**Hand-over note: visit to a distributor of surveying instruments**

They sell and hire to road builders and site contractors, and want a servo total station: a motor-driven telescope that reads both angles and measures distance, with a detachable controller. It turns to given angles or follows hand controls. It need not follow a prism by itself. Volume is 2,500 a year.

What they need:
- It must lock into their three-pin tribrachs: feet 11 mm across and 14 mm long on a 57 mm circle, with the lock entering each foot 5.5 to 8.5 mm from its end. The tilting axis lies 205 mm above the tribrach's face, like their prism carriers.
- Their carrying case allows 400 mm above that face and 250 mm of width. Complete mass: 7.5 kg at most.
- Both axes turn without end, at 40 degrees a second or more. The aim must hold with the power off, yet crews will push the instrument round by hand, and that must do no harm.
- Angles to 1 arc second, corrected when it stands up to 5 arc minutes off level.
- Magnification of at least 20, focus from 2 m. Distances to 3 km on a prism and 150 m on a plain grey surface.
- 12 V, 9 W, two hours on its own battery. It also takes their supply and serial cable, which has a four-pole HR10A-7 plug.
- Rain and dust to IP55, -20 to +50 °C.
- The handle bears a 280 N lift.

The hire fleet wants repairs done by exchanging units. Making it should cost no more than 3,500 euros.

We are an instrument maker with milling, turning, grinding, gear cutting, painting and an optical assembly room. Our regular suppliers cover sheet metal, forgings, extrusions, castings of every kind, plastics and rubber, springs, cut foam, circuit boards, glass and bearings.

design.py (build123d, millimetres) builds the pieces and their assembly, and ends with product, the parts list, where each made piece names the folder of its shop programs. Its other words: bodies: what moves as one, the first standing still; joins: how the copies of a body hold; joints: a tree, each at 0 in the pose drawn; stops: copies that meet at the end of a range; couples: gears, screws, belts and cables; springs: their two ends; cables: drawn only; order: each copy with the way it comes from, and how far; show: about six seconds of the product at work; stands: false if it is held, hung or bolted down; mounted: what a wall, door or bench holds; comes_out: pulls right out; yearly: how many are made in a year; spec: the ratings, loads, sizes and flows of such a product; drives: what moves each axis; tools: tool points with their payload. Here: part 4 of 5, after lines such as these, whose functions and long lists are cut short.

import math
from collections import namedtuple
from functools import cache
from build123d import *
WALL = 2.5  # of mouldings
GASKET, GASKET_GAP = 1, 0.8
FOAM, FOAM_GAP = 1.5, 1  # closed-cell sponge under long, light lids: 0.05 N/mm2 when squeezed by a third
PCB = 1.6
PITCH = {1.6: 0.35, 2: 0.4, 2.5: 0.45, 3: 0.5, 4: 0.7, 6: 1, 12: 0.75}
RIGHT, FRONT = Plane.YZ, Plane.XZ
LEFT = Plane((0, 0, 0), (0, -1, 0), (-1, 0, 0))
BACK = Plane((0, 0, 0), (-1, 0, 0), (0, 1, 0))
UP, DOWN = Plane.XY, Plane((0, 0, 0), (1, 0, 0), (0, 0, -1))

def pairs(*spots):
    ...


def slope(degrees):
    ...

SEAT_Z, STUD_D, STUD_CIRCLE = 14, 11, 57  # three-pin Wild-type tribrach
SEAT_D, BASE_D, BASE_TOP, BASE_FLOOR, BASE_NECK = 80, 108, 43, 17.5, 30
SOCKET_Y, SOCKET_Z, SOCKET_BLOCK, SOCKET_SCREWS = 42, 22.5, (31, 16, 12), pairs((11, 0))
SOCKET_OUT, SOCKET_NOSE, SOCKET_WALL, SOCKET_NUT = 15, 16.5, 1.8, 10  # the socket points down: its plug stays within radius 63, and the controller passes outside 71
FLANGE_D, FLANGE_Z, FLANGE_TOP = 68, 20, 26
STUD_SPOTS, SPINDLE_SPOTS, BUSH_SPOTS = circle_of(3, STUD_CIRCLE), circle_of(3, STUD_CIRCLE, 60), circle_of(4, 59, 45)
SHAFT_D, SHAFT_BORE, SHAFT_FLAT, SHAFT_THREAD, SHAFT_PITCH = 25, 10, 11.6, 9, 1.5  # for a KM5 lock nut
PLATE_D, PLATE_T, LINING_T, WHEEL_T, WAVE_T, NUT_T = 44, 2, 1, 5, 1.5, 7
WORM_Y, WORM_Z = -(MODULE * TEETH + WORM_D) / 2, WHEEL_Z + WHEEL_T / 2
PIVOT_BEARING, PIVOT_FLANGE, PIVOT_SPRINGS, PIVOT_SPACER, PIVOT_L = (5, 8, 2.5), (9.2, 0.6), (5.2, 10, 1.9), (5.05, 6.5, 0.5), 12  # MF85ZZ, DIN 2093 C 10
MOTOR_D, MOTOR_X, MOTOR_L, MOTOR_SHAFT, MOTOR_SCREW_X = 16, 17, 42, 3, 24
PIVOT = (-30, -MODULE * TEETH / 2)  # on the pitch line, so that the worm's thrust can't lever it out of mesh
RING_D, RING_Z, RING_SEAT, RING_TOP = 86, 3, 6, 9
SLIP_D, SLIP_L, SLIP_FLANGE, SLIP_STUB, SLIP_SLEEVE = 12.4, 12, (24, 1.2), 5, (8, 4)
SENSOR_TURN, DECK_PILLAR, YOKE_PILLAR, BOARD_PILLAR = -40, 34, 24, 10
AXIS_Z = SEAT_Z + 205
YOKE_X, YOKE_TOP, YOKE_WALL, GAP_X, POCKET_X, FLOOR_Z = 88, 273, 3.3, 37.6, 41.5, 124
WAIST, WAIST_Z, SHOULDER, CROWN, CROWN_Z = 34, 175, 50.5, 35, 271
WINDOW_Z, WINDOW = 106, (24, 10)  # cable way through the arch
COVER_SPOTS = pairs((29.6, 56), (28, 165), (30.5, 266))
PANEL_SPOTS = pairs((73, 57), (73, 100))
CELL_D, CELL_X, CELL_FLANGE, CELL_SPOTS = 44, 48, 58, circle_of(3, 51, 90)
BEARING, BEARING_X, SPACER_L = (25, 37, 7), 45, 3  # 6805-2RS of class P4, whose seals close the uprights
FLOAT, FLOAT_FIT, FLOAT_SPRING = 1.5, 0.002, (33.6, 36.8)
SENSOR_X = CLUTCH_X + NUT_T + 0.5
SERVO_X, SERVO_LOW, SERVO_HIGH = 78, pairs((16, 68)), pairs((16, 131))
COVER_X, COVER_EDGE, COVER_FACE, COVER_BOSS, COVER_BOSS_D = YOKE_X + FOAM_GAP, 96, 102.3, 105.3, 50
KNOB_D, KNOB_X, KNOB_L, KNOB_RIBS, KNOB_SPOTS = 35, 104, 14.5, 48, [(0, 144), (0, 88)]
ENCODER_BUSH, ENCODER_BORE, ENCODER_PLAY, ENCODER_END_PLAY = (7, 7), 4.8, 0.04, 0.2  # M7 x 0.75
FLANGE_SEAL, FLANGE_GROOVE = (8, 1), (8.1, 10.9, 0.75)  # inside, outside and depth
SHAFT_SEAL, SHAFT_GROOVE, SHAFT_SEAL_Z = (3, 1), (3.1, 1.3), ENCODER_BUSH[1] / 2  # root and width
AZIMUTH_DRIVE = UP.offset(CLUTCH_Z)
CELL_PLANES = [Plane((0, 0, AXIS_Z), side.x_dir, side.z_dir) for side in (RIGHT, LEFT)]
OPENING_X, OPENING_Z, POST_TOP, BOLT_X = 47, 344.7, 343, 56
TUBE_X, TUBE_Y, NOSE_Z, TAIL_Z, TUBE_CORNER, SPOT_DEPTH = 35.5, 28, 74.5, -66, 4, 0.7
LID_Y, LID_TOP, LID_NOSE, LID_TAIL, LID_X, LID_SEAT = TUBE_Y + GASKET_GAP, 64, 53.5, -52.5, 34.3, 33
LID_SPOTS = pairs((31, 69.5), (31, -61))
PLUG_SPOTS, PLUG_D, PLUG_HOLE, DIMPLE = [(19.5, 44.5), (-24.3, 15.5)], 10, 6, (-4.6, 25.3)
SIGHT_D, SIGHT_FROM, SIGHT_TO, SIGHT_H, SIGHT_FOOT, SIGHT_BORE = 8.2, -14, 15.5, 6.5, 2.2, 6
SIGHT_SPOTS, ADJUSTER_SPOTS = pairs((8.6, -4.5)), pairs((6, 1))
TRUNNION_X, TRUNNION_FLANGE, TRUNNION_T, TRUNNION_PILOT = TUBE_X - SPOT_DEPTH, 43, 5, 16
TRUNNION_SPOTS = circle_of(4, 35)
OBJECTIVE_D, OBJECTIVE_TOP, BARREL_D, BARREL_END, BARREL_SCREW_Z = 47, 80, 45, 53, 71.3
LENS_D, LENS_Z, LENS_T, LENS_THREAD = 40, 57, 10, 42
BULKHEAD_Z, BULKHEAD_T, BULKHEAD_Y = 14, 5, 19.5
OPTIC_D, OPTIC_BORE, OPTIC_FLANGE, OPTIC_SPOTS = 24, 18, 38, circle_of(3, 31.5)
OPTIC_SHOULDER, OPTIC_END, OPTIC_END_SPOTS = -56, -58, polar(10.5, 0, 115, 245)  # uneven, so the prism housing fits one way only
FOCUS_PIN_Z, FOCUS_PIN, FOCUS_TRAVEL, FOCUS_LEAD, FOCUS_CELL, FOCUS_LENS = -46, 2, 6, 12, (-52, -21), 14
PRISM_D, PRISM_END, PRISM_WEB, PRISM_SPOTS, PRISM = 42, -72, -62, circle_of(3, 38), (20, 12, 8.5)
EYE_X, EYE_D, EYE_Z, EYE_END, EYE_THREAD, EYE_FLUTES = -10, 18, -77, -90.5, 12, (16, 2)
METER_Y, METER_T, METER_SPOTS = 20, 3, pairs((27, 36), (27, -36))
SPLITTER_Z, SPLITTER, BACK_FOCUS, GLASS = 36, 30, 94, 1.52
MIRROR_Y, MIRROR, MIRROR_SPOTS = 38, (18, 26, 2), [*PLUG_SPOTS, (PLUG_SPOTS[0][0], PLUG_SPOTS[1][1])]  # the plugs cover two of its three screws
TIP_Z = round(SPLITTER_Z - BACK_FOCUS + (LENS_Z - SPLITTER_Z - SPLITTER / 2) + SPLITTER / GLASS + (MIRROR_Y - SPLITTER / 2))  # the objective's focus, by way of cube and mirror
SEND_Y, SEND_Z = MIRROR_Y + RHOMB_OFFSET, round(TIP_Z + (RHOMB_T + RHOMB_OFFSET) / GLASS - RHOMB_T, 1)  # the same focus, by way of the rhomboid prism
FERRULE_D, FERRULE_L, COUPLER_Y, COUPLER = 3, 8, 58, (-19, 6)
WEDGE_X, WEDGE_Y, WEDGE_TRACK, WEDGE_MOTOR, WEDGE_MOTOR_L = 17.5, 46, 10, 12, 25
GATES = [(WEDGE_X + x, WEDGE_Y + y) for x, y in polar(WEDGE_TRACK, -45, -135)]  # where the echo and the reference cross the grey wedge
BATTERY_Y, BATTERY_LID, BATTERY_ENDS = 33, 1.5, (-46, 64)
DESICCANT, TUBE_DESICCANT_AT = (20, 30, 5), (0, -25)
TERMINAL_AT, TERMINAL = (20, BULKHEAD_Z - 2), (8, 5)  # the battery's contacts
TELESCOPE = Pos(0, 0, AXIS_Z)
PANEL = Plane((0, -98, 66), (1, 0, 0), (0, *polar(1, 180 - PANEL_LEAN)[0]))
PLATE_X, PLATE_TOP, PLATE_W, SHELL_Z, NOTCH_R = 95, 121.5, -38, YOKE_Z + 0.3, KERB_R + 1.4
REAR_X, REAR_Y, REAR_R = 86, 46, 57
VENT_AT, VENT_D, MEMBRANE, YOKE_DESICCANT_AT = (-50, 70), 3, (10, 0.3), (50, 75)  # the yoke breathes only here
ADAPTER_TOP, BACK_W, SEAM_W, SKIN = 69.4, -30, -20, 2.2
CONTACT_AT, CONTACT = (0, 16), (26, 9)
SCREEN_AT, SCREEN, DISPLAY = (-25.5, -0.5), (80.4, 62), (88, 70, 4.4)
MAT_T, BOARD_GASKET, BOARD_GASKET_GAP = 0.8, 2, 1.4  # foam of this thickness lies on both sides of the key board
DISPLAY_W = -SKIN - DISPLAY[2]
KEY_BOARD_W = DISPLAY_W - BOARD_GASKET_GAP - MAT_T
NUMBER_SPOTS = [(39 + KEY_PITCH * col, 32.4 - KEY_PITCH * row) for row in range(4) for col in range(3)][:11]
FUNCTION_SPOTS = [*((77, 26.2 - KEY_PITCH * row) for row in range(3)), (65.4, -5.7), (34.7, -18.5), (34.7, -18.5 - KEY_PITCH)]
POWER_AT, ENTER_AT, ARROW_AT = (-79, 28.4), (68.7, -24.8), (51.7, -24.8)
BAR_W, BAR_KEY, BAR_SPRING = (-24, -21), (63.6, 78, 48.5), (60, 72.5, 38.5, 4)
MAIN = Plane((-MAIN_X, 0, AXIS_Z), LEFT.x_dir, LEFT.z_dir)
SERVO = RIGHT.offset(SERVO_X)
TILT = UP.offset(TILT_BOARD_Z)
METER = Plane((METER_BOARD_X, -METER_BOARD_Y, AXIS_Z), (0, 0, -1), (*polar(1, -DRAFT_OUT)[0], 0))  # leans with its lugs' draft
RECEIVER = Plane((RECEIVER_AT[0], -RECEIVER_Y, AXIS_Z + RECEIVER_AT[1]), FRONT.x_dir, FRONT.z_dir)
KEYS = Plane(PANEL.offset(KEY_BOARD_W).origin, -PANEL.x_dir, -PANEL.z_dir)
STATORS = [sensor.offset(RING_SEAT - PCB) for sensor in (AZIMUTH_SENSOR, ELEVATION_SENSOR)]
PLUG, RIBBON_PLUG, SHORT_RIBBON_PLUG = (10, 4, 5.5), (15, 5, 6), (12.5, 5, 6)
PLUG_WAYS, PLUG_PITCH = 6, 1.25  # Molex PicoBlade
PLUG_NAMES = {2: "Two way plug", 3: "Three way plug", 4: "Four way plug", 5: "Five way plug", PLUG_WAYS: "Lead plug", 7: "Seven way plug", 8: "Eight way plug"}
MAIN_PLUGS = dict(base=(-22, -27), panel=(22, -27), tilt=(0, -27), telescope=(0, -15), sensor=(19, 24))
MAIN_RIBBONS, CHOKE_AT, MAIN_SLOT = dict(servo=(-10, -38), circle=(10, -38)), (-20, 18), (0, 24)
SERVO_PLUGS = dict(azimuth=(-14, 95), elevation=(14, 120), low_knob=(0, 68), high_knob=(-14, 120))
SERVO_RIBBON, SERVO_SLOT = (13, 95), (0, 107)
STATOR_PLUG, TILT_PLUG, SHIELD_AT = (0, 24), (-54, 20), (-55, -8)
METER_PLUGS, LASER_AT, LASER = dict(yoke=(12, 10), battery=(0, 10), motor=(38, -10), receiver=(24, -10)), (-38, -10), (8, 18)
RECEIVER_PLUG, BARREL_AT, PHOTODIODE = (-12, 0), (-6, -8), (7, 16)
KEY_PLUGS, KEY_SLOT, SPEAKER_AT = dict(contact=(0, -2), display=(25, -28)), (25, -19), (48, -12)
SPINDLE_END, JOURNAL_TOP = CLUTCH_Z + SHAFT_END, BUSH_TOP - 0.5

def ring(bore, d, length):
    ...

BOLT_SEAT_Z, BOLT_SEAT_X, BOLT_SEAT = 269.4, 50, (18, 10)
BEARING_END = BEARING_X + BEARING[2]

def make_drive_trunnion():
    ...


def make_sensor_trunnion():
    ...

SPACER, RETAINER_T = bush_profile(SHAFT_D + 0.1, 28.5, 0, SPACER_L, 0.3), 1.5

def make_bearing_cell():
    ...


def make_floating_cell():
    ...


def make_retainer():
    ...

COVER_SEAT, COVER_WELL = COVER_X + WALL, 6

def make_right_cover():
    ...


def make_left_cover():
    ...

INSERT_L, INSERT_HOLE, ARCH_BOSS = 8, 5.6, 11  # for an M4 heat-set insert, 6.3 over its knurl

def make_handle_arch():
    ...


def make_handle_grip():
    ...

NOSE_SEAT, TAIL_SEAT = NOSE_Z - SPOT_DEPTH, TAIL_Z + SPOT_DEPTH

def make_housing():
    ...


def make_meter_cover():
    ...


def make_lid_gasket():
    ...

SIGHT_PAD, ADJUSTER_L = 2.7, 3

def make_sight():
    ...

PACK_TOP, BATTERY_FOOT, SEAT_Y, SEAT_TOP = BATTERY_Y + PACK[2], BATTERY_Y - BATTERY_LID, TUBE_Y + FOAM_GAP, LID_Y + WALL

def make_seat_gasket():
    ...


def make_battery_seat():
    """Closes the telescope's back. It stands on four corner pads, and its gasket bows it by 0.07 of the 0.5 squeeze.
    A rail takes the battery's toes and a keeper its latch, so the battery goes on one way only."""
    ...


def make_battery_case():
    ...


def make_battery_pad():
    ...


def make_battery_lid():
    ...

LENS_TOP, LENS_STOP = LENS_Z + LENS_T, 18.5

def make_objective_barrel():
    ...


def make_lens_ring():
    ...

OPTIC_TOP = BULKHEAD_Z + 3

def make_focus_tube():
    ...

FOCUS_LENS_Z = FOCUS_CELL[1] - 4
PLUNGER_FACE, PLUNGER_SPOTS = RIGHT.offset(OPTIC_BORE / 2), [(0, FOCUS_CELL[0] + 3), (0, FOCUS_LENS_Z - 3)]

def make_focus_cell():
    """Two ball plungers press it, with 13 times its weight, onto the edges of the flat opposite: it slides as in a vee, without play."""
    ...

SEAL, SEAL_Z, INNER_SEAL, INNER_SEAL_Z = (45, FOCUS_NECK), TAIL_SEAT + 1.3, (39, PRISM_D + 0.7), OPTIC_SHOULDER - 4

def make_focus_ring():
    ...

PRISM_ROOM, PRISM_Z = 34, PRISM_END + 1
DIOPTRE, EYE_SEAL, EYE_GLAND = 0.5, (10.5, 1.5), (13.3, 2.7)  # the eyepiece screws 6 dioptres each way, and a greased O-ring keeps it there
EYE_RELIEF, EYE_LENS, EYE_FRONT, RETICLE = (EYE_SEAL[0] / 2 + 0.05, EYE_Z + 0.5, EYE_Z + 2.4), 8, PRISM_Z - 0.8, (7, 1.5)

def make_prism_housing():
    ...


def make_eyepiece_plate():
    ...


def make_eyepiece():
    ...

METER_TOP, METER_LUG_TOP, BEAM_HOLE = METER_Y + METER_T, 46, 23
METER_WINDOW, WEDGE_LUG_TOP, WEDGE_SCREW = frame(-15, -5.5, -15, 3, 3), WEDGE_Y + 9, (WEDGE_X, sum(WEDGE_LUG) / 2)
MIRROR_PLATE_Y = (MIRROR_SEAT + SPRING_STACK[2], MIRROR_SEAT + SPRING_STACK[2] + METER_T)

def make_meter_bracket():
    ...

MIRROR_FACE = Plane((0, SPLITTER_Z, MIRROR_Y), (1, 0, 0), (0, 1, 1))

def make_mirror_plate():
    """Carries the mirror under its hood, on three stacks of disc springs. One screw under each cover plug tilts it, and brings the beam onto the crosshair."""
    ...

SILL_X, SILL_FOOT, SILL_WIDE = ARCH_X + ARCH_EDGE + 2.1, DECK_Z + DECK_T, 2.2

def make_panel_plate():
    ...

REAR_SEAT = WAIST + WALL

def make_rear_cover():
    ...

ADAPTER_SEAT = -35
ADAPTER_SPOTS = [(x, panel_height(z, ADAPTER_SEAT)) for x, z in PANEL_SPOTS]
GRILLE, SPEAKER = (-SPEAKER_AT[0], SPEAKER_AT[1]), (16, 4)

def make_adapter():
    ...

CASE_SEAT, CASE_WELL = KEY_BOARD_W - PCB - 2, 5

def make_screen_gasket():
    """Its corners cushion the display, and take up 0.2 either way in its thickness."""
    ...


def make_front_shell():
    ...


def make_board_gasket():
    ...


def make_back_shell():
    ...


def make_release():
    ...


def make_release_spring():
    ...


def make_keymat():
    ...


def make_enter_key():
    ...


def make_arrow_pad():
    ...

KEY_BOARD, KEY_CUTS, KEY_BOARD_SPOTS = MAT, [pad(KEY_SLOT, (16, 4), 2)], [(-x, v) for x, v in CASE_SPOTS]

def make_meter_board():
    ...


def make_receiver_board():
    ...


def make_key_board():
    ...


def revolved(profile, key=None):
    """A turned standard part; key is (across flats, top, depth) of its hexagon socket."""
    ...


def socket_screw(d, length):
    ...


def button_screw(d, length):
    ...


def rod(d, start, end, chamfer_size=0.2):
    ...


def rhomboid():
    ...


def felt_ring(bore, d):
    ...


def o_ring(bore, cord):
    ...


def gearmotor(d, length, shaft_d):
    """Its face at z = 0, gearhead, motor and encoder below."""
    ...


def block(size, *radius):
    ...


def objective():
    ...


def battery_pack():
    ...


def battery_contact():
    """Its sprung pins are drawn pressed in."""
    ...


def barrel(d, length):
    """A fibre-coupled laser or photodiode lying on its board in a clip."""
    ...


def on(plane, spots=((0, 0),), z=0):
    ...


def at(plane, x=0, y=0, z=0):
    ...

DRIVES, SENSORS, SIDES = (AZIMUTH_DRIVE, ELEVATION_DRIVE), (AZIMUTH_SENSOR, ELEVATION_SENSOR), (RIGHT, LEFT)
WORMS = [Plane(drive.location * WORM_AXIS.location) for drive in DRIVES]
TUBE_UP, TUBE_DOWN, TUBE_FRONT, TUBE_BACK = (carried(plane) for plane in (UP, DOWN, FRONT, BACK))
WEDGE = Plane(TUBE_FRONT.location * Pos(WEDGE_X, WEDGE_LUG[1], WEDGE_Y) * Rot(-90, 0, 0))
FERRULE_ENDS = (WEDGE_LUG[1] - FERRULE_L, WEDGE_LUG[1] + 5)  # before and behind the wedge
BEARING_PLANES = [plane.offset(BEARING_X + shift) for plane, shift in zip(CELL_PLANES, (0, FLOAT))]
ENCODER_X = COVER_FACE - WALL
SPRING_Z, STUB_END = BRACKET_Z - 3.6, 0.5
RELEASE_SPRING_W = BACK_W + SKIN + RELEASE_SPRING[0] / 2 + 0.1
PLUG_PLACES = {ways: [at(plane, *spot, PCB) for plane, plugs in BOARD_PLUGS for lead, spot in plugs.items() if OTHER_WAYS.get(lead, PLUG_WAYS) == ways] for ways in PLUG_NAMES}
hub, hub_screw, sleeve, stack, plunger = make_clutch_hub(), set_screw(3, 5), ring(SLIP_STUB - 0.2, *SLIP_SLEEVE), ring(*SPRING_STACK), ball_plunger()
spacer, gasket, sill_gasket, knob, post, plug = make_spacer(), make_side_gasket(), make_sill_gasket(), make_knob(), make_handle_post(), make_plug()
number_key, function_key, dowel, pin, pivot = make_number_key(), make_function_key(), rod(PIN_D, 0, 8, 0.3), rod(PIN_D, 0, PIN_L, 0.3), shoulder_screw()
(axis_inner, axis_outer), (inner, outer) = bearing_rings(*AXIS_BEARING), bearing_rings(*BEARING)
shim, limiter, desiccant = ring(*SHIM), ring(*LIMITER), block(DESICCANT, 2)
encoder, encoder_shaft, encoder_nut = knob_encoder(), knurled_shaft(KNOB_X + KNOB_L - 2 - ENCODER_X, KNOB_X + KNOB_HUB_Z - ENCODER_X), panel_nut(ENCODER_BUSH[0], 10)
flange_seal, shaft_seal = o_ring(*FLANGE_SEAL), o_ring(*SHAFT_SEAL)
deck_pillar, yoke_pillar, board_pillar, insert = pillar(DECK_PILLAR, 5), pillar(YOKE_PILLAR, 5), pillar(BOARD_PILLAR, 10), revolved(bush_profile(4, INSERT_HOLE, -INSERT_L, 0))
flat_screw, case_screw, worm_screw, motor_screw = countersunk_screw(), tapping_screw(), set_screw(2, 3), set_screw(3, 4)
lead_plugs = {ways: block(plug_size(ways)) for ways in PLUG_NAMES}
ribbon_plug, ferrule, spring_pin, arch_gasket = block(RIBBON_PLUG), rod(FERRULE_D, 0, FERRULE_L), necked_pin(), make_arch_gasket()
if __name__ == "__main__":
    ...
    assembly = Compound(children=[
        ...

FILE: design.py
        *[place * lead_plugs[5] for place in PLUG_PLACES[5]],  # Five way plug
        *[place * lead_plugs[7] for place in PLUG_PLACES[7]],  # Seven way plug
        *[place * lead_plugs[8] for place in PLUG_PLACES[8]],  # Eight way plug
        *[place * ribbon_plug for place in (at(MAIN, *MAIN_RIBBONS["servo"], PCB), at(SERVO, *SERVO_RIBBON, PCB))],  # Ribbon plug
        at(MAIN, *MAIN_RIBBONS["circle"], PCB) * block(SHORT_RIBBON_PLUG),  # Short ribbon plug-1
        at(CELL_PLANES[0]) * make_drive_trunnion(),  # Drive trunnion-1
        at(CELL_PLANES[1]) * make_sensor_trunnion(),  # Sensor trunnion-1
        *[place * socket_screw(3, 10) for plane in CELL_PLANES for place in on(plane, TRUNNION_SPOTS, TRUNNION_X + TRUNNION_T)],  # Trunnion screw
        at(CELL_PLANES[0]) * make_bearing_cell(),  # Bearing cell-1
        at(CELL_PLANES[1]) * make_floating_cell(),  # Floating cell-1
        at(CELL_PLANES[1], z=BEARING_X) * ring(*FLOAT_SPRING, FLOAT),  # Preload spring-1
        *[at(plane) * inner for plane in BEARING_PLANES],  # Bearing inner
        *[at(plane) * outer for plane in BEARING_PLANES],  # Bearing outer
        at(CELL_PLANES[0], z=BEARING_END) * make_retainer(),  # Retainer-1
        *[place * button_screw(3, 10) for plane, z in zip(CELL_PLANES, (RETAINER_T, FLOAT)) for place in on(plane, CELL_SPOTS, BEARING_END + z)],  # Cell screw
        *[at(plane, z=BEARING[2]) * spacer for plane in BEARING_PLANES],  # Spacer
        *[at(side, z=YOKE_X - (FOAM - FOAM_GAP) / 2) * gasket for side in SIDES],  # Side gasket
        at(RIGHT) * make_right_cover(),  # Right cover-1
        at(LEFT) * make_left_cover(),  # Left cover-1
        *[place * limiter for side in SIDES for place in on(side, COVER_SPOTS, YOKE_X)],  # Limiter
        *[place * socket_screw(3, 8) for side in SIDES for place in on(side, COVER_SPOTS, COVER_SEAT)],  # Cover screw
        *[place * encoder for place in on(RIGHT, KNOB_SPOTS, ENCODER_X)],  # Knob encoder
        *[place * encoder_shaft for place in on(RIGHT, KNOB_SPOTS, ENCODER_X)],  # Knob shaft
        *[place * shaft_seal for place in on(RIGHT, KNOB_SPOTS, ENCODER_X + SHAFT_SEAL_Z)],  # Knob shaft seal
        *[place * flange_seal for place in on(RIGHT, KNOB_SPOTS, ENCODER_X - FLANGE_GROOVE[2] / 2)],  # Encoder seal
        *[place * encoder_nut for place in on(RIGHT, KNOB_SPOTS, COVER_FACE)],  # Encoder nut
        *[place * knob for place in on(RIGHT, KNOB_SPOTS, KNOB_X)],  # Knob
        Location() * make_handle_arch(),  # Handle arch-1
        Location() * make_handle_grip(),  # Handle grip-1
        *[Rot(0, 0, turn) * post for turn in (0, 180)],  # Handle post
        *[place * insert for place in on(DOWN, pairs((BOLT_X, 0)), -POST_TOP)],  # Handle insert
        *[place * socket_screw(4, 80) for place in on(DOWN, pairs((BOLT_X, 0)), -BOLT_SEAT_Z)],  # Handle bolt
        *[at(face, z=WAIST) * arch_gasket for face in (BACK, FRONT)],  # Arch gasket
        *[Pos(0, 0, SILL_FOOT) * Rot(0, 0, turn) * sill_gasket for turn in (0, 180)],  # Sill gasket
        Location() * make_rear_cover(),  # Rear cover-1
        at(BACK, *VENT_AT, REAR_Y - WALL) * rod(MEMBRANE[0], -MEMBRANE[1], 0, 0.05),  # Vent membrane-1
        *[place * desiccant for place in (at(BACK, *YOKE_DESICCANT_AT, REAR_Y - WALL - DESICCANT[2]), at(TUBE_BACK, *TUBE_DESICCANT_AT, SEAT_Y - DESICCANT[2]))],  # Desiccant
        *[place * socket_screw(3, 8) for place in on(BACK, PANEL_SPOTS, REAR_SEAT)],  # Rear screw
        Location() * make_panel_plate(),  # Panel plate-1
        at(PANEL) * make_adapter(),  # Adapter-1
        *[Pos(PANEL.from_local_coords((*spot, ADAPTER_SEAT))) * Rot(90, 0, 0) * button_screw(3, 35) for spot in ADAPTER_SPOTS[:2]],  # Low panel screw
        *[Pos(PANEL.from_local_coords((*spot, ADAPTER_SEAT))) * Rot(90, 0, 0) * button_screw(3, 20) for spot in ADAPTER_SPOTS[2:]],  # High panel screw
        at(PANEL, *CONTACT_AT, PLATE_W) * block((*CONTACT, BACK_W - PLATE_W)),  # Contact block-1
        at(PANEL) * make_back_shell(),  # Back shell-1
        at(PANEL, *CONTACT_AT, BACK_W) * block((*CONTACT, 4)),  # Contact pad-1
        at(PANEL) * make_release(),  # Release-1
        at(PANEL, BAR_SPRING[0], BAR_SPRING[2], RELEASE_SPRING_W) * Rot(0, 90, 0) * make_release_spring(),  # Release spring-1

        at(PANEL, z=KEY_BOARD_W - PCB - BOARD_GASKET) * make_board_gasket(),  # Board gasket-1
        at(KEYS) * make_key_board(),  # Key board-1
        at(KEYS, *SPEAKER_AT, PCB) * rod(SPEAKER[0], 0, SPEAKER[1], 0.5),  # Speaker-1
        at(PANEL) * make_keymat(),  # Keymat-1
        at(PANEL, z=DISPLAY_W - BOARD_GASKET) * make_screen_gasket(),  # Screen gasket-1
        at(PANEL, *SCREEN_AT, DISPLAY_W) * block(DISPLAY, 1),  # Touchscreen-1
        *[place * number_key for place in on(PANEL, NUMBER_SPOTS)],  # Number key
        *[place * function_key for place in on(PANEL, FUNCTION_SPOTS)],  # Function key
        at(PANEL, *POWER_AT) * function_key,  # Power key-1
        at(PANEL, *ENTER_AT) * make_enter_key(),  # Enter key-1
        at(PANEL, *ARROW_AT) * make_arrow_pad(),  # Arrow pad-1
        at(PANEL) * make_front_shell(),  # Front shell-1
        *[place * case_screw for place in on(KEYS, KEY_BOARD_SPOTS, KEY_BOARD_W - CASE_SEAT)],  # Case screw
        TELESCOPE * make_housing(),  # Housing-1
        TELESCOPE * make_objective_barrel(),  # Objective barrel-1
        at(TUBE_UP, z=LENS_Z) * objective(),  # Objective-1
        TELESCOPE * make_lens_ring(),  # Lens ring-1
        *[at(face, 0, BARREL_SCREW_Z, BARREL_D / 2 + 4) * motor_screw for face in (TUBE_FRONT, TUBE_BACK)],  # Barrel set screw
        TELESCOPE * make_focus_tube(),  # Focus tube-1
        *[place * socket_screw(2.5, 8) for place in on(TUBE_UP, OPTIC_SPOTS, OPTIC_TOP)],  # Tube screw
        TELESCOPE * make_focus_cell(),  # Focus cell-1
        TELESCOPE * rod(FOCUS_LENS, FOCUS_LENS_Z, FOCUS_CELL[1] - 0.5),  # Focus lens-1
        at(TUBE_BACK, 0, FOCUS_PIN_Z, 5.3) * rod(FOCUS_PIN, 0, 8),  # Focus pin-1
        *[TELESCOPE * place * plunger for place in on(PLUNGER_FACE, PLUNGER_SPOTS)],  # Ball plunger
        TELESCOPE * make_focus_ring(),  # Focus ring-1
        at(TUBE_UP, z=SEAL_Z) * felt_ring(*SEAL),  # Focus seal-1
        at(TUBE_UP, z=INNER_SEAL_Z) * felt_ring(*INNER_SEAL),  # Inner focus seal-1
        TELESCOPE * make_prism_housing(),  # Prism housing-1
        *[place * socket_screw(1.6, 8) for place in on(TUBE_DOWN, OPTIC_END_SPOTS, -PRISM_WEB)],  # Prism housing screw
        at(TUBE_UP, EYE_X / 2, 0, PRISM_Z) * block(PRISM),  # Erecting prism-1
        TELESCOPE * make_eyepiece_plate(),  # Eyepiece plate-1
        *[place * socket_screw(2, 8) for place in on(TUBE_DOWN, PRISM_SPOTS, -EYE_Z)],  # Plate screw
        at(TUBE_UP, EYE_X) * make_eyepiece(),  # Eyepiece-1
        at(TUBE_UP, EYE_X) * rod(EYE_LENS, EYE_END + 1.5, EYE_END + 11.5),  # Eye lens-1
        at(TUBE_UP, EYE_X, 0, sum(EYE_RELIEF[1:]) / 2) * o_ring(*EYE_SEAL),  # Eyepiece seal-1
        at(TUBE_UP, EYE_X, 0, PRISM_Z) * rod(RETICLE[0], -RETICLE[1], 0),  # Reticle-1
        at(TUBE_FRONT) * make_meter_bracket(),  # Meter bracket-1
        *[place * socket_screw(3, 8) for place in on(TUBE_FRONT, METER_SPOTS, METER_TOP)],  # Bracket screw
        at(TUBE_FRONT, 0, SPLITTER_Z, -SPLITTER / 2) * block((SPLITTER,) * 3),  # Beam splitter-1
        at(TUBE_FRONT) * make_mirror_plate(),  # Mirror plate-1
        at(TUBE_FRONT) * MIRROR_FACE.location * block(MIRROR),  # Mirror-1
        *[place * socket_screw(3, 10) for place in on(TUBE_FRONT, MIRROR_SPOTS, MIRROR_PLATE_Y[1])],  # Mirror screw
        at(TUBE_FRONT) * rhomboid(),  # Rhomboid prism-1
        at(TUBE_UP, 0, -SEND_Y, SEND_Z - FERRULE_L) * ferrule,  # Fibre tip-1
        at(TUBE_UP, 0, -MIRROR_Y, TIP_Z - FERRULE_L) * ferrule,  # Receiving tip-1
        at(TUBE_UP, 0, -COUPLER_Y) * rod(FERRULE_D, *COUPLER),  # Fibre coupler-1
        at(WEDGE) * gearmotor(WEDGE_MOTOR, WEDGE_MOTOR_L, 1.5),  # Wedge motor-1
        at(TUBE_FRONT, *WEDGE_SCREW, WEDGE_Y + WEDGE_MOTOR / 2 + 3) * worm_screw,  # Wedge set screw-1
        at(WEDGE) * rod(1.5, -5, 3.5),  # Wedge shaft-1
        at(WEDGE) * revolved([(0.76, 1), (2.5, 1), (2.5, 2.5), (13, 2.5), (13, 3.5), (0.76, 3.5)]),  # Grey wedge-1
        *[at(TUBE_UP, x, -y, z) * ferrule for z in FERRULE_ENDS for x, y in GATES],  # Ferrule
        at(METER) * make_meter_board(),  # Meter board-1
        at(METER, *LASER_AT, PCB) * barrel(*LASER),  # Laser-1
        at(RECEIVER) * make_receiver_board(),  # Receiver board-1
        at(RECEIVER, *BARREL_AT, PCB) * barrel(*PHOTODIODE),  # Photodiode-1
        at(TUBE_FRONT, z=TUBE_Y - (GASKET - GASKET_GAP) / 2) * make_lid_gasket(),  # Lid gasket-1
        at(TUBE_BACK, z=SEAT_Y - FOAM) * make_seat_gasket(),  # Seat gasket-1
        at(TUBE_FRONT) * make_meter_cover(),  # Meter cover-1
        *[place * socket_screw(2.5, 10) for face in (TUBE_FRONT, TUBE_BACK) for place in on(face, LID_SPOTS, LID_SEAT)],  # Lid screw
        *[place * plug for place in on(TUBE_FRONT, PLUG_SPOTS, LID_TOP)],  # Cover plug
        at(TUBE_FRONT, z=LID_TOP) * make_sight(),  # Sight-1
        at(TUBE_UP, 0, -LID_TOP - SIGHT_H) * rod(SIGHT_BORE, SIGHT_FROM + 0.5, SIGHT_TO - 0.5),  # Sight lens-1
        *[place * button_screw(2.5, 6) for place in on(TUBE_FRONT, SIGHT_SPOTS, LID_TOP + SIGHT_FOOT)],  # Sight screw
        *[place * socket_screw(1.6, ADJUSTER_L) for place in on(TUBE_FRONT, ADJUSTER_SPOTS, LID_TOP + ADJUSTER_L)],  # Sight adjuster
        at(TUBE_BACK) * make_battery_seat(),  # Battery seat-1
        at(TUBE_BACK, *TERMINAL_AT) * battery_contact(),  # Battery contact-1
        at(TUBE_BACK) * make_battery_case(),  # Battery case-1
        at(TUBE_BACK, z=BATTERY_Y) * battery_pack(),  # Battery pack-1
        at(TUBE_BACK, z=PACK_TOP) * make_battery_pad(),  # Battery pad-1
        at(TUBE_BACK, z=BATTERY_FOOT) * make_battery_lid(),  # Battery lid-1
    ])


# ================================================================ product
def named(text):
    """Copies from "Deck, Stud*3, Worm-2, Lead plug-6..9": the only one, so many, that one, those."""
    copies = []
    for item in text.split(", "):
        name, mark, numbers = item.replace("*", "-1..").partition("-")
        first, _, last = (numbers or "1").partition("..")
        copies += [f"{name}-{k}" for k in range(int(first), int(last or first) + 1)]
    return copies


def xyz(vector):
    return [round(v, 4) for v in vector]


def put(text, way=None, travel=40, **more):
    return {"put": [text] if text.startswith("@") else named(text), **({"from": xyz(way), "travel": travel} if way else {}), **more}


def group(name, *steps):
    return {"group": name, "steps": list(steps)}


def joined(kind, first, second):
    first, second = named(first), named(second)
    return [[a, b, kind] for a, b in zip(first, second * len(first) if len(second) == 1 else second)]


def made(name, material, finish, folder=None):
    return {name: {"folder": folder or name.lower().replace(" ", "_"), "material": material, "finish": finish}}


def bought(name, what, finish=None, grams=None, material=None, **more):
    return {name: {"bought": what, **{key: value for key, value in dict(finish=finish, grams=grams, material=material).items() if value}, **more}}


def thread(male, d, pitch, start, end, x=0, y=0):
    return {"male": male, "d": d, "pitch": pitch, "from": xyz((x, y, start)), "to": xyz((x, y, end))}


def threaded(piece, *threads):
    return {name: {**entry, "threads": list(threads)} for name, entry in piece.items()}


def bought_pillar(name, length, stud):
    return bought(name, f"hexagon pillar M3 x {length}, male and female", "nickel", round(0.2 * length, 1), "brass C360", threads=[thread(True, 3, 0.5, 0, -stud), thread(False, 3, 0.5, length, length - 7)])


def hinge(name, parent, body, plane, spot=(0, 0), **more):
    return {"name": name, "type": "hinge", "on": parent, "moves": body, "at": xyz(plane.from_local_coords((*spot, 0))), "axis": xyz(plane.z_dir), **more}


def mouth(plane, spot, d, size=PLUG):
    """Where a lead leaves its plug, and the corner above it."""
    return [plane.from_local_coords((*spot, PCB + size[2] + rise)) for rise in (0, BEND * d)]


def cable(body, d, finish, *corners, start=None, radius=None):
    """A lead through corners, bent round each; it may start on another body."""
    corners = [Vector(corner) for corner in corners]
    ways = [(b - a).normalized() for a, b in zip(corners, corners[1:])]
    stations = [(corners[0], ways[0])]
    for corner, into, out in zip(corners[1:], ways, ways[1:] + ways[-1:]):
        reach = (radius or BEND * d) * slope(into.get_angle(out) / 2)
        for point, way in ((corner - into * reach, into), (corner + out * reach, out)):
            if (point - stations[-1][0]).length > 0.5:
                stations.append((point, way))
    return {"d": d, "finish": finish, "through": [[start if start and k == 0 else body, xyz(point), xyz(way)] for k, (point, way) in enumerate(stations)]}


def fibre(*corners):
    """A bend-insensitive fibre through corners in the meter bracket's coordinates."""
    return cable("telescope", FIBRE_D, FIBRE_SKIN, *(TUBE_FRONT.from_local_coords(corner) for corner in corners), radius=FIBRE_R)


def through_arch(y, plug, d, size=PLUG, z=WINDOW_Z):
    """Out of the arch by its left window, and up to a plug of the main board."""
    end, corner = mouth(MAIN, plug, d, size)
    return [(corner.X, y, z), corner, end]


X, Y, Z, N, V = Vector(1, 0, 0), Vector(0, 1, 0), Vector(0, 0, 1), PANEL.z_dir, PANEL.y_dir
YELLOW, GREY, CASE_GREY, BLACK = "#f9b80e", "#7d7f72", "#858c88", "#1e2022"
CAST, BAR, STAINLESS, BRASS, BLEND = "aluminium A380", "aluminium 6061-T6", "stainless steel 303", "brass C360", "PC-ABS"
AXES, BATTERY_SWING, DIOPTRE_TURN = ("azimuth", "elevation"), 9, 360 * DIOPTRE / PITCH[EYE_THREAD]
OUTSIDE_SCREWS = ("Lid screw", "Sight screw", "Sight adjuster", "Cover screw", "Rear screw", "Socket screw", "Spindle screw", "Deck screw")
GEARMOTOR = "geared DC motor 16 mm, coreless, 12 V 3 W 0.35 A, 8800 rpm, 11:1, with magnetic encoder"
SLIP_RING = "capsule slip ring 12.4 mm, 6 ways, 2 A, with flange"
KNOB_ENCODER = "sealed rotary encoder of EC11 size, IP67, with shaft O-ring and grooved flange, 5 V, 6 mm stainless split shaft with 18-tooth knurl, with friction brake"
NECKED_PIN = "grooved pin with neck DIN 1469, 3 x 10"
AXIS_BALLS, SEALED_BALLS = "sealed angular contact ball bearing 71806-2RZ, P4, for pairing", "sealed ball bearing 6805-2RS, P4"
WORM_BALLS, PIVOT_BALLS = "flanged ball bearing F684ZZ, 4 x 9 x 4", "flanged ball bearing MF85ZZ, 5 x 8 x 2.5"
WEDGE_GEARMOTOR = "geared DC motor 12 mm, 5 V 0.3 W, 64:1"
ON_MAIN_BOARD = "Choke, Lead plug-1, Four way plug, Five way plug-1, Seven way plug-1, Eight way plug-1, Ribbon plug-1, Short ribbon plug"
ON_SERVO_BOARD, ON_METER_BOARD = "Lead plug-2..3, Three way plug*2, Ribbon plug-2", "Lead plug-7, Two way plug, Five way plug-2, Seven way plug-2, Laser"
ON_KEY_BOARD = "Lead plug-9, Eight way plug-2, Speaker"


def clutch_steps(k, way):
    stack = (("Clutch hub", k), ("Friction washer", 2 * k - 1), ("Worm wheel", k), ("Friction washer", 2 * k), ("Clutch plate", k), ("Wave spring", k), ("Lock nut", k))
    return [*(put(f"{name}-{number}", way) for name, number in stack), put(f"Hub set screw-{k}", path=[xyz(DRIVES[k - 1].x_dir * 16), xyz(way * 45)])]


def drive_steps(k):
    drive = DRIVES[k - 1]
    along, up, swing = drive.x_dir, drive.z_dir, {"at": xyz(drive.from_local_coords((*PIVOT, 0))), "axis": xyz(drive.z_dir), "angle": -3}
    worm_bearing, pivot_bearing = ([f"{name} bearing inner-{n}, {name} bearing outer-{n}" for n in (2 * k - 1, 2 * k)] for name in ("Worm", "Pivot"))
    return [group(f"worm {k}", put(f"Gearmotor-{k}, Gearmotor shaft-{k}"), put(f"Worm-{k}", -along, 15), put(f"Worm set screw-{k}", up, 8), put(f"Worm springs-{k}", -along, 15), put(worm_bearing[1], -along, 15)),
            group(f"drive {k}", put(f"Worm bracket-{k}"), put(f"Tail pin-{k}", up, 15), put(pivot_bearing[0], -up, 8), put(pivot_bearing[1], up, 15), put(worm_bearing[0], path=[xyz(-along * 3.2), xyz(up * 15)]),
                  put(f"@worm {k}", along, 60), put(f"Worm clip-{k}", up, 12), put(f"Motor set screw-{k}", up, 8)),  # the motor is locked last, with its shaft in the middle of its own end float
            put(f"Post pin-{k}, Pivot spacer-{k}", up, 50), put(f"@drive {k}", up, 60, turn=swing), put(f"Pivot springs-{k}", up, 50), put(f"Pivot screw-{k}, Stop pin-{k}", up, 50),
            put(f"Mesh spring-{k}", path=[xyz(along * 8), xyz(up * 50)])]


def sensor_steps(k, way):
    return [group(f"rotor {k}", put(f"Sensor rotor-{k}"), put(f"Sensor disc-{k}", way, 10)), put(f"@rotor {k}", way), put(f"Rotor screw-{3 * k - 2}..{3 * k}", way),
            group(f"stator {k}", put(f"Sensor stator-{k}"), put(f"Lead plug-{3 + k}", way, 10), put(f"Sensor ring-{k}", way, 15)), put(f"Gap shim-{3 * k - 2}..{3 * k}", way), put(f"@stator {k}", way),
            put(("Ring screw*3", "Board pillar*3")[k - 1], way, 25), group(f"slip ring {k}", put(f"Slip ring-{k}, Slip ring rotor-{k}"), put(f"Slip ring sleeve-{k}", -way, 8)),
            put(f"@slip ring {k}", way, 25), put(f"Slip ring screw-{3 * k - 2}..{3 * k}", way, 20)]


# Supply rails:
#   12 V, 1.5 A fuse in each source: from the base socket through the azimuth slip ring, or from the 10-cell NiMH battery by its spring contacts, the meter board and the elevation slip ring.
#   Diodes join both on the main board, ahead of a transistor switch. The power key closes it and the processor holds it; a long press, or less than 10 V, opens it and leaves nothing fed.
#   The battery is taken off to be charged. Its black lead is a twin, for the minus pole and the thermistor.
#   5 V, 1 A: the main board's step-down converter, for its processor, both angle sensors and the tilt board. Servo board, meter board and controller make their own from 12 V.
# Azimuth and elevation motors (12 V, 0.35 A) and their encoders: one bridge each on the servo board, by a six-way lead. No brakes: the worms lock.
#   The bridges limit them to 0.49 A each, so with 0.35 A of electronics the 1.5 A plugs carry 1.33 A at most.
#   The servo board holds both motors together to 0.40 A, which keeps the instrument to 9 W.
# Knob encoders: servo board inputs, by a lead each. Servo board: ribbon from the main board, with 12 V, the bus and the enable line.
# Angle sensors: an I2C bus each from the main board, the horizontal one by a ribbon, the vertical one by a lead. Tilt cell: on the tilt board, lead to the main board.
# Laser, grey wedge motor and receiver: meter board. Touchscreen, keys and speaker: key board, fed through the contacts and the panel lead.
# Bus: RS-485. It crosses the controller's contacts, which a finger reaches; an SM712 array at the plug guards each 3.3 V transceiver, and the 5 V ones bear 15 kV themselves.
# Stop: a touch of the power key, or the watchdog, drops the enable line, which takes the supply off both bridges and the laser.
LEAD_D, THIN_D, RIBBON_D, FIBRE_D, BEND, FIBRE_R = 1.8, 1.4, 1, 0.9, 3.4, 7.5
LEAD_SKIN, RIBBON_SKIN, FIBRE_SKIN = "black rubber", "grey plastic", "orange plastic"
SLIP_TOP, RISER_X, UNDER_FLANGE = RING_TOP + SLIP_FLANGE[1] + SLIP_L, 46, (BASE_FLOOR + FLANGE_Z) / 2
MOTOR_TAIL, KNOB_LEAD_X, CONTACT_BACK = MOTOR_X + MOTOR_L, ENCODER_X - 3.3, PANEL.from_local_coords((*CONTACT_AT, PLATE_W))
HIGH_Z, LOW_Z = (z for _, z in KNOB_SPOTS)
KNOB_LOOPS = dict(high_knob=[(-6, HIGH_Z), (-26, HIGH_Z), (-26, 102), (-14, 102)], low_knob=[(6, LOW_Z), (19, LOW_Z), (19, 56), (0, 56)])  # slack, to unplug them with the cover lifted
LASER_END, DIODE_END = (TUBE_FRONT.to_local_coords(plane.from_local_coords(point)) for plane, point in (
    (METER, (LASER_AT[0] + LASER[1] / 2, LASER_AT[1], PCB + LASER[0] / 2 + 0.5)), (RECEIVER, (BARREL_AT[0] + PHOTODIODE[1] / 2, BARREL_AT[1], PCB + PHOTODIODE[0] / 2 + 0.5))))
(ECHO_IN, REFERENCE_IN), (ECHO_OUT, REFERENCE_OUT) = ([Vector(x, z, y) for x, y in GATES] for z in (FERRULE_ENDS[0], FERRULE_ENDS[1] + FERRULE_L))
PORT, TIP_LOOP, ECHO_LOOP, WEDGE_LOOP = 0.5, COUPLER[0] - FIBRE_R, TIP_Z - FERRULE_L - FIBRE_R, ECHO_OUT.Y + FIBRE_R
ECHO_OVER, REFERENCE_X, ECHO_Z, REFERENCE_Z = 59.5, 8, DIODE_END.Y + PORT, DIODE_END.Y - PORT  # both fibres come back over the wedge
CABLES = [
    cable("base", LEAD_D, LEAD_SKIN, (0, SOCKET_Y + SOCKET_OUT, SOCKET_Z), (0, SOCKET_Y + 2.5, SOCKET_Z), (0, 36.5, UNDER_FLANGE), (0, 0, UNDER_FLANGE), (0, 0, SPINDLE_END + STUB_END)),
    cable("yoke", LEAD_D, LEAD_SKIN, (0, 0, SPINDLE_END + SLIP_TOP), (0, 0, 112.5), (-22, 4, 112.5), (-38, 4, WINDOW_Z), *through_arch(4, MAIN_PLUGS["base"], LEAD_D)),
    cable("yoke", LEAD_D, LEAD_SKIN, *mouth(TILT, TILT_PLUG, LEAD_D), (-RISER_X, 0, 95), (-RISER_X, 0, WINDOW_Z), *through_arch(0, MAIN_PLUGS["tilt"], LEAD_D)),
    cable("yoke", LEAD_D, LEAD_SKIN, CONTACT_BACK, CONTACT_BACK - N * 10, (-38, -45, 70), (-48, -24, 83), (-RISER_X, -8, 95), (-RISER_X, -8, WINDOW_Z), *through_arch(-8, MAIN_PLUGS["panel"], LEAD_D)),
    cable("yoke", RIBBON_D, RIBBON_SKIN, *mouth(STATORS[0], STATOR_PLUG, RIBBON_D), (-15, 14, 99), (-38, -4, 103), *through_arch(-4, MAIN_RIBBONS["circle"], RIBBON_D, RIBBON_PLUG, 103)),
    cable("yoke", RIBBON_D, RIBBON_SKIN, *mouth(SERVO, SERVO_RIBBON, RIBBON_D, RIBBON_PLUG), (SERVO_X + 11, 8, WINDOW_Z), *through_arch(8, MAIN_RIBBONS["servo"], RIBBON_D, RIBBON_PLUG)),
    cable("yoke", LEAD_D, LEAD_SKIN, AZIMUTH_DRIVE.from_local_coords((MOTOR_TAIL - 2.5, WORM_Y, WORM_Z + MOTOR_D / 2 - 0.5)), (MOTOR_TAIL - 2.5, WORM_Y, 87), (RISER_X, -6, 94), (RISER_X, -6, WINDOW_Z),
          (SERVO_X + 13.2, -6, WINDOW_Z), *mouth(SERVO, SERVO_PLUGS["azimuth"], LEAD_D)[::-1], start="azimuth bracket"),
    cable("yoke", LEAD_D, LEAD_SKIN, *(WORMS[1].from_local_coords((0, 0, MOTOR_TAIL + rise)) for rise in (0, 10)), (SERVO_X + 13.2, 14, 144), *mouth(SERVO, SERVO_PLUGS["elevation"], LEAD_D)[::-1],
          start="elevation bracket"),
    *(cable("yoke", THIN_D, LEAD_SKIN, *((KNOB_LEAD_X, *spot) for spot in (*loop, SERVO_PLUGS[plug_name])), mouth(SERVO, SERVO_PLUGS[plug_name], THIN_D)[0]) for plug_name, loop in KNOB_LOOPS.items()),
    cable("yoke", THIN_D, LEAD_SKIN, mouth(STATORS[1], STATOR_PLUG, THIN_D)[0], mouth(MAIN, MAIN_SLOT, THIN_D)[1], *mouth(MAIN, MAIN_PLUGS["sensor"], THIN_D)[::-1]),
    cable("yoke", LEAD_D, LEAD_SKIN, (-SENSOR_X - SLIP_TOP, 0, AXIS_Z), mouth(MAIN, (0, 0), LEAD_D)[1], *mouth(MAIN, MAIN_PLUGS["telescope"], LEAD_D)[::-1]),
    cable("yoke", THIN_D, LEAD_SKIN, *(PANEL.from_local_coords((*CONTACT_AT, BACK_W + rise)) for rise in (4, 9.3)), *mouth(KEYS, KEY_PLUGS["contact"], THIN_D)[::-1]),
    cable("yoke", RIBBON_D, "brown plastic", KEYS.from_local_coords((*KEY_SLOT, KEY_BOARD_W - DISPLAY_W)), mouth(KEYS, KEY_SLOT, RIBBON_D)[1], *mouth(KEYS, KEY_PLUGS["display"], RIBBON_D)[::-1]),
    cable("telescope", LEAD_D, LEAD_SKIN, *mouth(METER, METER_PLUGS["yoke"], LEAD_D), (-7.8, -14, AXIS_Z - 12), (-23, 0, AXIS_Z), (-SENSOR_X - STUB_END, 0, AXIS_Z)),
    *(cable("telescope", THIN_D, skin, *mouth(METER, (METER_PLUGS["battery"][0] - rise, METER_PLUGS["battery"][1]), THIN_D), (-9, -17, AXIS_Z + rise),
            (-16, -7, AXIS_Z + rise), *((2 * rise - TERMINAL_AT[0], BULKHEAD_Y + 5 - rise, AXIS_Z + z) for z in (rise, TERMINAL_AT[1] - TERMINAL[1] / 2)))
      for skin, rise in (("red plastic", 1), (LEAD_SKIN, -1))),
    cable("telescope", THIN_D, LEAD_SKIN, *(WEDGE.from_local_coords((0, 0, -WEDGE_MOTOR_L - drop)) for drop in (0, 7)), (2, -52, AXIS_Z - 36), *mouth(METER, METER_PLUGS["motor"], THIN_D)[::-1]),
    cable("telescope", THIN_D, LEAD_SKIN, *mouth(RECEIVER, RECEIVER_PLUG, 1.5 * THIN_D), *mouth(METER, METER_PLUGS["receiver"], 1.5 * THIN_D)[::-1]),
    fibre(LASER_END, LASER_END - Y * 6, (-PORT, COUPLER[1] + 6, COUPLER_Y), (-PORT, COUPLER[1], COUPLER_Y)),
    fibre((-PORT, COUPLER[0], COUPLER_Y), (-PORT, TIP_LOOP, COUPLER_Y), (0, TIP_LOOP, SEND_Y), (0, SEND_Z - FERRULE_L, SEND_Y)),
    fibre((0, TIP_Z - FERRULE_L, MIRROR_Y), (0, ECHO_LOOP, MIRROR_Y), (ECHO_IN.X, ECHO_LOOP, ECHO_IN.Z), ECHO_IN),
    fibre(ECHO_OUT, ECHO_OUT + Y * FIBRE_R, (ECHO_OUT.X, WEDGE_LOOP, ECHO_OVER), (ECHO_OUT.X, ECHO_Z, ECHO_OVER), (ECHO_OUT.X, ECHO_Z, DIODE_END.Z), DIODE_END + Y * PORT),
    fibre((PORT, COUPLER[0], COUPLER_Y), (PORT, TIP_LOOP, COUPLER_Y), (REFERENCE_IN.X, TIP_LOOP, REFERENCE_IN.Z), REFERENCE_IN),
    fibre(REFERENCE_OUT, REFERENCE_OUT + Y * FIBRE_R, (REFERENCE_X, WEDGE_LOOP, COUPLER_Y), (REFERENCE_X, REFERENCE_Z, COUPLER_Y), (ECHO_OUT.X, REFERENCE_Z, COUPLER_Y),
          (ECHO_OUT.X, REFERENCE_Z, DIODE_END.Z), DIODE_END - Y * PORT)]

product = {
    "name": "Servo total station",
    "yearly": 2500,
    "pieces": {
        **made("Base", CAST, "black paint"), **threaded(made("Stud", STAINLESS, "stainless steel"), thread(True, 6, PITCH[6], FLANGE_TOP + 1, SEAT_Z + 2)),
        **made("Socket block", BLEND, f"{BLACK} plastic"),
        **threaded(made("Spindle", "case-hardening steel 16MnCr5", "steel"), thread(True, SHAFT_D, SHAFT_PITCH, SPINDLE_END, SPINDLE_END - SHAFT_THREAD),
                   *(thread(False, 6, PITCH[6], FLANGE_TOP, FLANGE_Z, *spot) for spot in STUD_SPOTS)),
        **made("Bush", "bearing steel 100Cr6", "steel"), **made("Preload spacer", "bearing steel 100Cr6", "steel"), **made("Deck", CAST, f"{YELLOW} paint"), **made("Yoke", CAST, f"{YELLOW} paint"),
        **made("Clutch hub", STAINLESS, "stainless steel"), **made("Clutch plate", "stainless steel 304", "stainless steel"), **made("Friction washer", "cork", "cork"), **made("Worm wheel", "phosphor bronze", "bronze"),
        **made("Worm", STAINLESS, "stainless steel"), **made("Worm bracket", CAST, "aluminium"), **made("Mesh spring", "spring steel", "steel"),
        **made("Sensor rotor", STAINLESS, "stainless steel"), **made("Sensor ring", CAST, "aluminium"), **made("Tilt carrier", CAST, "aluminium"),
        **made("Drive trunnion", STAINLESS, "stainless steel"), **made("Sensor trunnion", STAINLESS, "stainless steel"), **made("Bearing cell", STAINLESS, "stainless steel"),
        **made("Floating cell", STAINLESS, "stainless steel"), **made("Spacer", STAINLESS, "stainless steel"), **made("Retainer", "stainless steel 304", "stainless steel"),
        **made("Side gasket", "foam", "black rubber"), **made("Right cover", BLEND, f"{GREY} plastic"), **made("Left cover", BLEND, f"{GREY} plastic"), **made("Knob", BLEND, "#55534f plastic"),

        **made("Handle arch", "PA6-GF30", f"{GREY} plastic"), **made("Handle post", "PA6-GF30", f"{GREY} plastic"), **made("Handle grip", "TPE", "#1b2029 plastic"),
        **made("Arch gasket", "foam", "black rubber"), **made("Sill gasket", "foam", "black rubber"), **made("Rear cover", BLEND, f"{YELLOW} plastic"), **made("Panel plate", BLEND, f"{YELLOW} plastic"), **made("Adapter", BLEND, "#868b96 plastic"),
        **made("Front shell", BLEND, f"{CASE_GREY} plastic"), **made("Back shell", BLEND, f"{CASE_GREY} plastic"), **made("Release", "acetal (POM)", f"{BLACK} plastic"),
        **made("Release spring", "stainless steel 304", "stainless steel"), **made("Keymat", "silicone", "#303234 plastic"), **made("Number key", "PC", "#8d97a6 plastic"),
        **made("Function key", "PC", "#33383c plastic"), **made("Power key", "PC", "#127a5a plastic", "function_key"), **made("Enter key", "PC", "#33383c plastic"), **made("Arrow pad", "PC", "#33383c plastic"),
        **made("Housing", CAST, f"{YELLOW} paint"), **made("Meter cover", CAST, f"{YELLOW} paint"), **made("Lid gasket", "silicone", "#d9d2b8 plastic"), **made("Cover plug", "rubber EPDM", "#8b8d90 plastic"),
        **made("Sight", "zinc", "black paint"), **made("Battery case", BLEND, f"{YELLOW} plastic"), **made("Battery lid", "ABS", f"{BLACK} plastic"), **made("Meter bracket", CAST, "aluminium"),
        **made("Battery seat", CAST, f"{YELLOW} paint"), **made("Mirror plate", CAST, "aluminium"), **made("Board gasket", "foam", "black rubber"),
        **made("Screen gasket", "foam", "black rubber"), **made("Seat gasket", "foam", "black rubber"), **made("Battery pad", "foam", "black rubber"),
        **threaded(made("Objective barrel", BAR, "black anodised"), thread(False, LENS_THREAD, 0.75, NOSE_SEAT, LENS_TOP)),
        **threaded(made("Lens ring", BAR, "black anodised"), thread(True, LENS_THREAD, 0.75, LENS_TOP + 4, LENS_TOP)),
        **made("Focus tube", BRASS, "black paint"), **made("Focus cell", BRASS, "brass"), **made("Focus ring", "acetal (POM)", f"{BLACK} plastic"), **made("Prism housing", BAR, "black anodised"),
        **threaded(made("Eyepiece plate", BAR, "black anodised"), thread(False, EYE_THREAD, PITCH[EYE_THREAD], EYE_Z + EYE_GLAND[1], PRISM_Z, EYE_X)),
        **threaded(made("Eyepiece", BRASS, "black paint"), thread(True, EYE_THREAD, PITCH[EYE_THREAD], EYE_RELIEF[2], EYE_FRONT)),
        **{name: entry for board_name in ("Main board", "Servo board", "Tilt board", "Meter board", "Receiver board", "Key board", "Sensor stator", "Sensor disc")
           for name, entry in made(board_name, "FR4", "FR4").items()},
        **bought("Socket", "Hirose HR10A-7R-4SC panel socket, 4 crimp contacts, 2 A", "nickel", 5, BRASS, threads=[thread(True, 8, 0.5, 0, -7)]),
        **bought("Cable bush", "open nylon cable bush for a 7 mm hole", "black plastic", 0.1, "PA6"),
        **bought("Socket nut", "panel nut M8 x 0.5", "nickel", 0.6, BRASS, threads=[thread(False, 8, 0.5, 2, 0)]),
        **bought("Axis bearing inner", AXIS_BALLS, "steel", 10, "steel"), **bought("Axis bearing outer", AXIS_BALLS, "steel", 15, "steel"),
        **bought("Bearing inner", SEALED_BALLS, "steel", 8, "steel"), **bought("Bearing outer", SEALED_BALLS, "steel", 14, "steel"),
        **bought("Worm bearing inner", WORM_BALLS, "steel", 0.35, "steel"), **bought("Worm bearing outer", WORM_BALLS, "steel", 0.75, "steel"),
        **bought("Pivot bearing inner", PIVOT_BALLS, "steel", 0.15, "steel"), **bought("Pivot bearing outer", PIVOT_BALLS, "steel", 0.3, "steel"),
        **bought("Worm springs", "stack of 4 disc springs 8 x 4.2 x 0.3, free height 2.2, 60 N at 1.9", "steel", 0.35, "spring steel"),
        **bought("Pivot springs", "stack of 4 disc springs 10 x 5.2 x 0.25, free height 2.2, 30 N at 1.9", "steel", 0.45, "spring steel"),
        **bought("Pivot spacer", "inner ring spacer washer 5 x 6.5 x 0.5", "steel", 0.05, "steel"),
        **bought("Preload spring", "wave spring washer 33.6 x 36.8, free height 3, 100 N at 1.5", "steel", 1.5, "spring steel"),
        **bought("Gap shim", "shim washer 3.2 x 6, graded in steps of 0.05, 1 nominal", "stainless steel", 0.16, "steel"),
        **bought("Limiter", "compression limiter for M3, 3.2 x 4.4 x 3.5, knurled", "brass", 0.2, BRASS),
        **bought("Vent membrane", "self-adhesive vent membrane 10 mm on a polyester backing, IP67", "white plastic", 0.03, "PET"),
        **bought("Desiccant", "self-adhesive tablet of pressed molecular sieve, 20 x 30 x 5", "white plastic", 3, "ceramic"),
        **bought("Wave spring", "wave spring washer 30.4 x 37, free height 3, 75 N at 1.5", "steel", 2, "spring steel"),
        **bought("Disc springs", "stack of 4 disc springs 8 x 3.2 x 0.4, free height 2.4, 130 N at 2", "steel", 0.5, "spring steel"),
        **bought("Ball plunger", "press-fit ball plunger 2 x 3, 2.5 N", "stainless steel", 0.05, "steel"),
        **bought("Focus seal", "greased felt ring 45 x 48.2 x 2.4", "grey felt", 0.2, "felt"), **bought("Inner focus seal", "greased felt ring 39 x 42.9 x 2.4", "grey felt", 0.2, "felt"),
        **bought("Handle insert", "heat-set insert M4 x 8 for a 5.6 hole", "brass", 1.1, BRASS, threads=[thread(False, 4, 0.7, 0, -INSERT_L)]),
        **bought("Lock nut", "lock nut KM5 M25 x 1.5", "steel", 25, "steel", threads=[thread(False, SHAFT_D, SHAFT_PITCH, NUT_T, 0)]),
        **bought("Post pin", NECKED_PIN, "steel", 0.5, "steel"), **bought("Tail pin", NECKED_PIN, "steel", 0.5, "steel"),
        **bought("Pivot screw", "precision shoulder screw 5 x 12, M4, ground", "blackened steel", 4, "steel", threads=[thread(True, 4, 0.7, -PIVOT_L, -PIVOT_L - 7)]),
        **bought("Gearmotor", GEARMOTOR, "steel", 48, "steel"), **bought("Gearmotor shaft", GEARMOTOR, "steel", 0.7, "steel"),
        **bought("Slip ring", SLIP_RING, "black plastic", 5, "PA6"), **bought("Slip ring rotor", SLIP_RING, "black plastic", 1, "PA6"),
        **bought("Slip ring sleeve", "silicone tube 4.8 x 8, 4 long", "clear", 0.15, "silicone"),
        **bought("Knob encoder", KNOB_ENCODER, "zinc", 4, "zinc", threads=[thread(True, ENCODER_BUSH[0], 0.75, 0, ENCODER_BUSH[1])]), **bought("Knob shaft", KNOB_ENCODER, "stainless steel", 3, STAINLESS),
        **bought("Knob shaft seal", KNOB_ENCODER, "black rubber", 0.01, "rubber EPDM"), **bought("Encoder seal", "ORING 8x1", material="rubber EPDM"),
        **bought("Encoder nut", "panel nut M7 x 0.75", "nickel", 0.8, BRASS, threads=[thread(False, ENCODER_BUSH[0], 0.75, 2, 0)]),
        **bought_pillar("Deck pillar", DECK_PILLAR, 5), **bought_pillar("Yoke pillar", YOKE_PILLAR, 5), **bought_pillar("Board pillar", BOARD_PILLAR, 10),
        **bought("Tilt cell", "two-axis liquid tilt sensor, 6 arc minutes, 5 V", "nickel", 18, BRASS), **bought("Shield can", "shield can 10 x 22 x 4", "tin", 1, "steel"),
        **bought("Choke", "toroidal choke 47 uH 2 A", "copper", 8, "copper"),
        **{name: bought(name, f"keyed header and plug, {ways} ways, {PLUG_PITCH} mm, 1.5 A", "white plastic", round(0.05 * ways, 2), "PA6")[name] for ways, name in PLUG_NAMES.items()},
        **bought("Ribbon plug", "keyed ribbon header and plug, 10 ways, 1.27 mm, 1.5 A", "red plastic", 0.6, "PA6"),
        **bought("Short ribbon plug", "keyed ribbon header and plug, 6 ways, 1.27 mm, 1.5 A", "red plastic", 0.5, "PA6"),
        **bought("Contact block", "spring contact block, 8 ways, 2 A", "black plastic", 3, "PA6"), **bought("Contact pad", "contact pad block, 8 ways, 2 A", "black plastic", 2, "PA6"),
        **bought("Touchscreen", "3.8 inch 320 x 240 touchscreen module, 5 V 0.6 W", "#2a2826 plastic", 65, "glass"), **bought("Speaker", "waterproof speaker 16 mm with front gasket, 32 ohm 0.3 W", "black plastic", 2, "ABS"),
        **bought("Objective", "coated achromat 40 mm, f 100", "#27324a glass", 40, "glass"), **bought("Focus lens", "negative achromat 14 mm, f -48", "clear", 2, "glass"),
        **bought("Erecting prism", "cemented Porro prism, 10 mm offset", "clear", 5, "glass"), **bought("Eye lens", "cemented eyepiece lens 8 mm, f 9.2", "clear", 1, "glass"),
        **bought("Reticle", "crosshair reticle 7 mm", "clear", 0.3, "glass"), **bought("Beam splitter", "dichroic cube 30 mm, 850 nm", "clear", 68, "glass"),
        **bought("Sight lens", "collimator sight rod lens 6 mm", "clear", 2, "glass"), **bought("Mirror", "front-surface mirror 18 x 26 x 2", "chrome", 2.3, "glass"),
        **bought("Fibre tip", "coated 0.1 fibre end, NA 0.2, in a 3 mm ferrule", "brass", 0.4, BRASS), **bought("Receiving tip", "coated 0.2 fibre end, NA 0.2, in a 3 mm ferrule", "brass", 0.4, BRASS),
        **bought("Rhomboid prism", "rhomboid prism 4 x 7, 5 mm offset, coated for 850 nm, mirrored faces backed in black", "clear", 0.35, "glass"),
        **bought("Fibre coupler", "fused 1 x 2 fibre tap coupler, 99:1, 3 x 25", "stainless steel", 1, "steel"),
        **bought("Ferrule", "fibre ferrule with GRIN lens, 3 mm", "brass", 0.4, BRASS), **bought("Grey wedge", "circular variable density filter 26 mm with hub, density 0 to 6 over 80 degrees, opaque elsewhere", "dark grey plastic", 2, "glass"),
        **bought("Wedge motor", WEDGE_GEARMOTOR, "steel", 12, "steel"), **bought("Wedge shaft", WEDGE_GEARMOTOR, "steel", 0.13, "steel"),
        **bought("Laser", "fibre-coupled pulsed laser module with its driver, 850 nm, 14 W peak, 12 V 30 mA", "brass", 6, BRASS), **bought("Photodiode", "avalanche photodiode module with two fibres and its bias supply, 12 V 10 mA", "nickel", 4, BRASS),
        **bought("Battery pack", "NiMH pack, 10 AA cells, 12 V 2.5 Ah, with thermistor, resettable fuse and contact pads", "green plastic", 320, "steel"),
        **bought("Battery contact", "keyed spring contact block, 3 ways, 3 A, 1.5 mm stroke", "black plastic", 1.5, "PA6"),
        **{name: {"bought": size, **({"finish": "stainless steel"} if name in OUTSIDE_SCREWS else {})} for size, names in {
            "ISO10642 M4x12": ["Spindle screw"], "ISO4762 M4x10": ["Deck screw"], "ISO4762 M4x80": ["Handle bolt"], "ISO4762 M3x10": ["Bush screw", "Trunnion screw", "Mirror screw"],
            "ISO4762 M3x8": ["Cover screw", "Rear screw", "Bracket screw"], "ISO4762 M2.5x8": ["Rotor screw", "Tube screw"], "ISO4762 M2.5x10": ["Lid screw"], "ISO4762 M2x4": ["Slip ring screw"],
            "ISO4762 M1.6x8": ["Prism housing screw"], "ISO4762 M2x8": ["Plate screw"], "ISO4762 M1.6x3": ["Sight adjuster"], "ISO7380 M3x6": ["Board screw"], "DIN6799 3.2": ["Worm clip"],
            "ISO7380 M3x10": ["Cell screw", "Carrier screw", "Ring screw"], "ISO7380 M3x20": ["High panel screw"], "ISO7380 M3x35": ["Low panel screw"], "ISO7380 M2.5x6": ["Small board screw", "Sight screw"], "ISO7380 M2.5x16": ["Socket screw"],
            "ISO4026 M2x3": ["Worm set screw", "Wedge set screw"], "ISO4026 M3x4": ["Motor set screw", "Barrel set screw"], "TAPPING 2.2x9.5": ["Case screw"], "ISO4026 M3x5": ["Hub set screw"],
            "ORING 10.5x1.5": ["Eyepiece seal"], "ISO2338 3x8": ["Dowel"], "ISO2338 3x12": ["Stop pin"], "ISO2338 2x8": ["Focus pin"]}.items() for name in names}},
    "bodies": {
        "base": named("Base"),
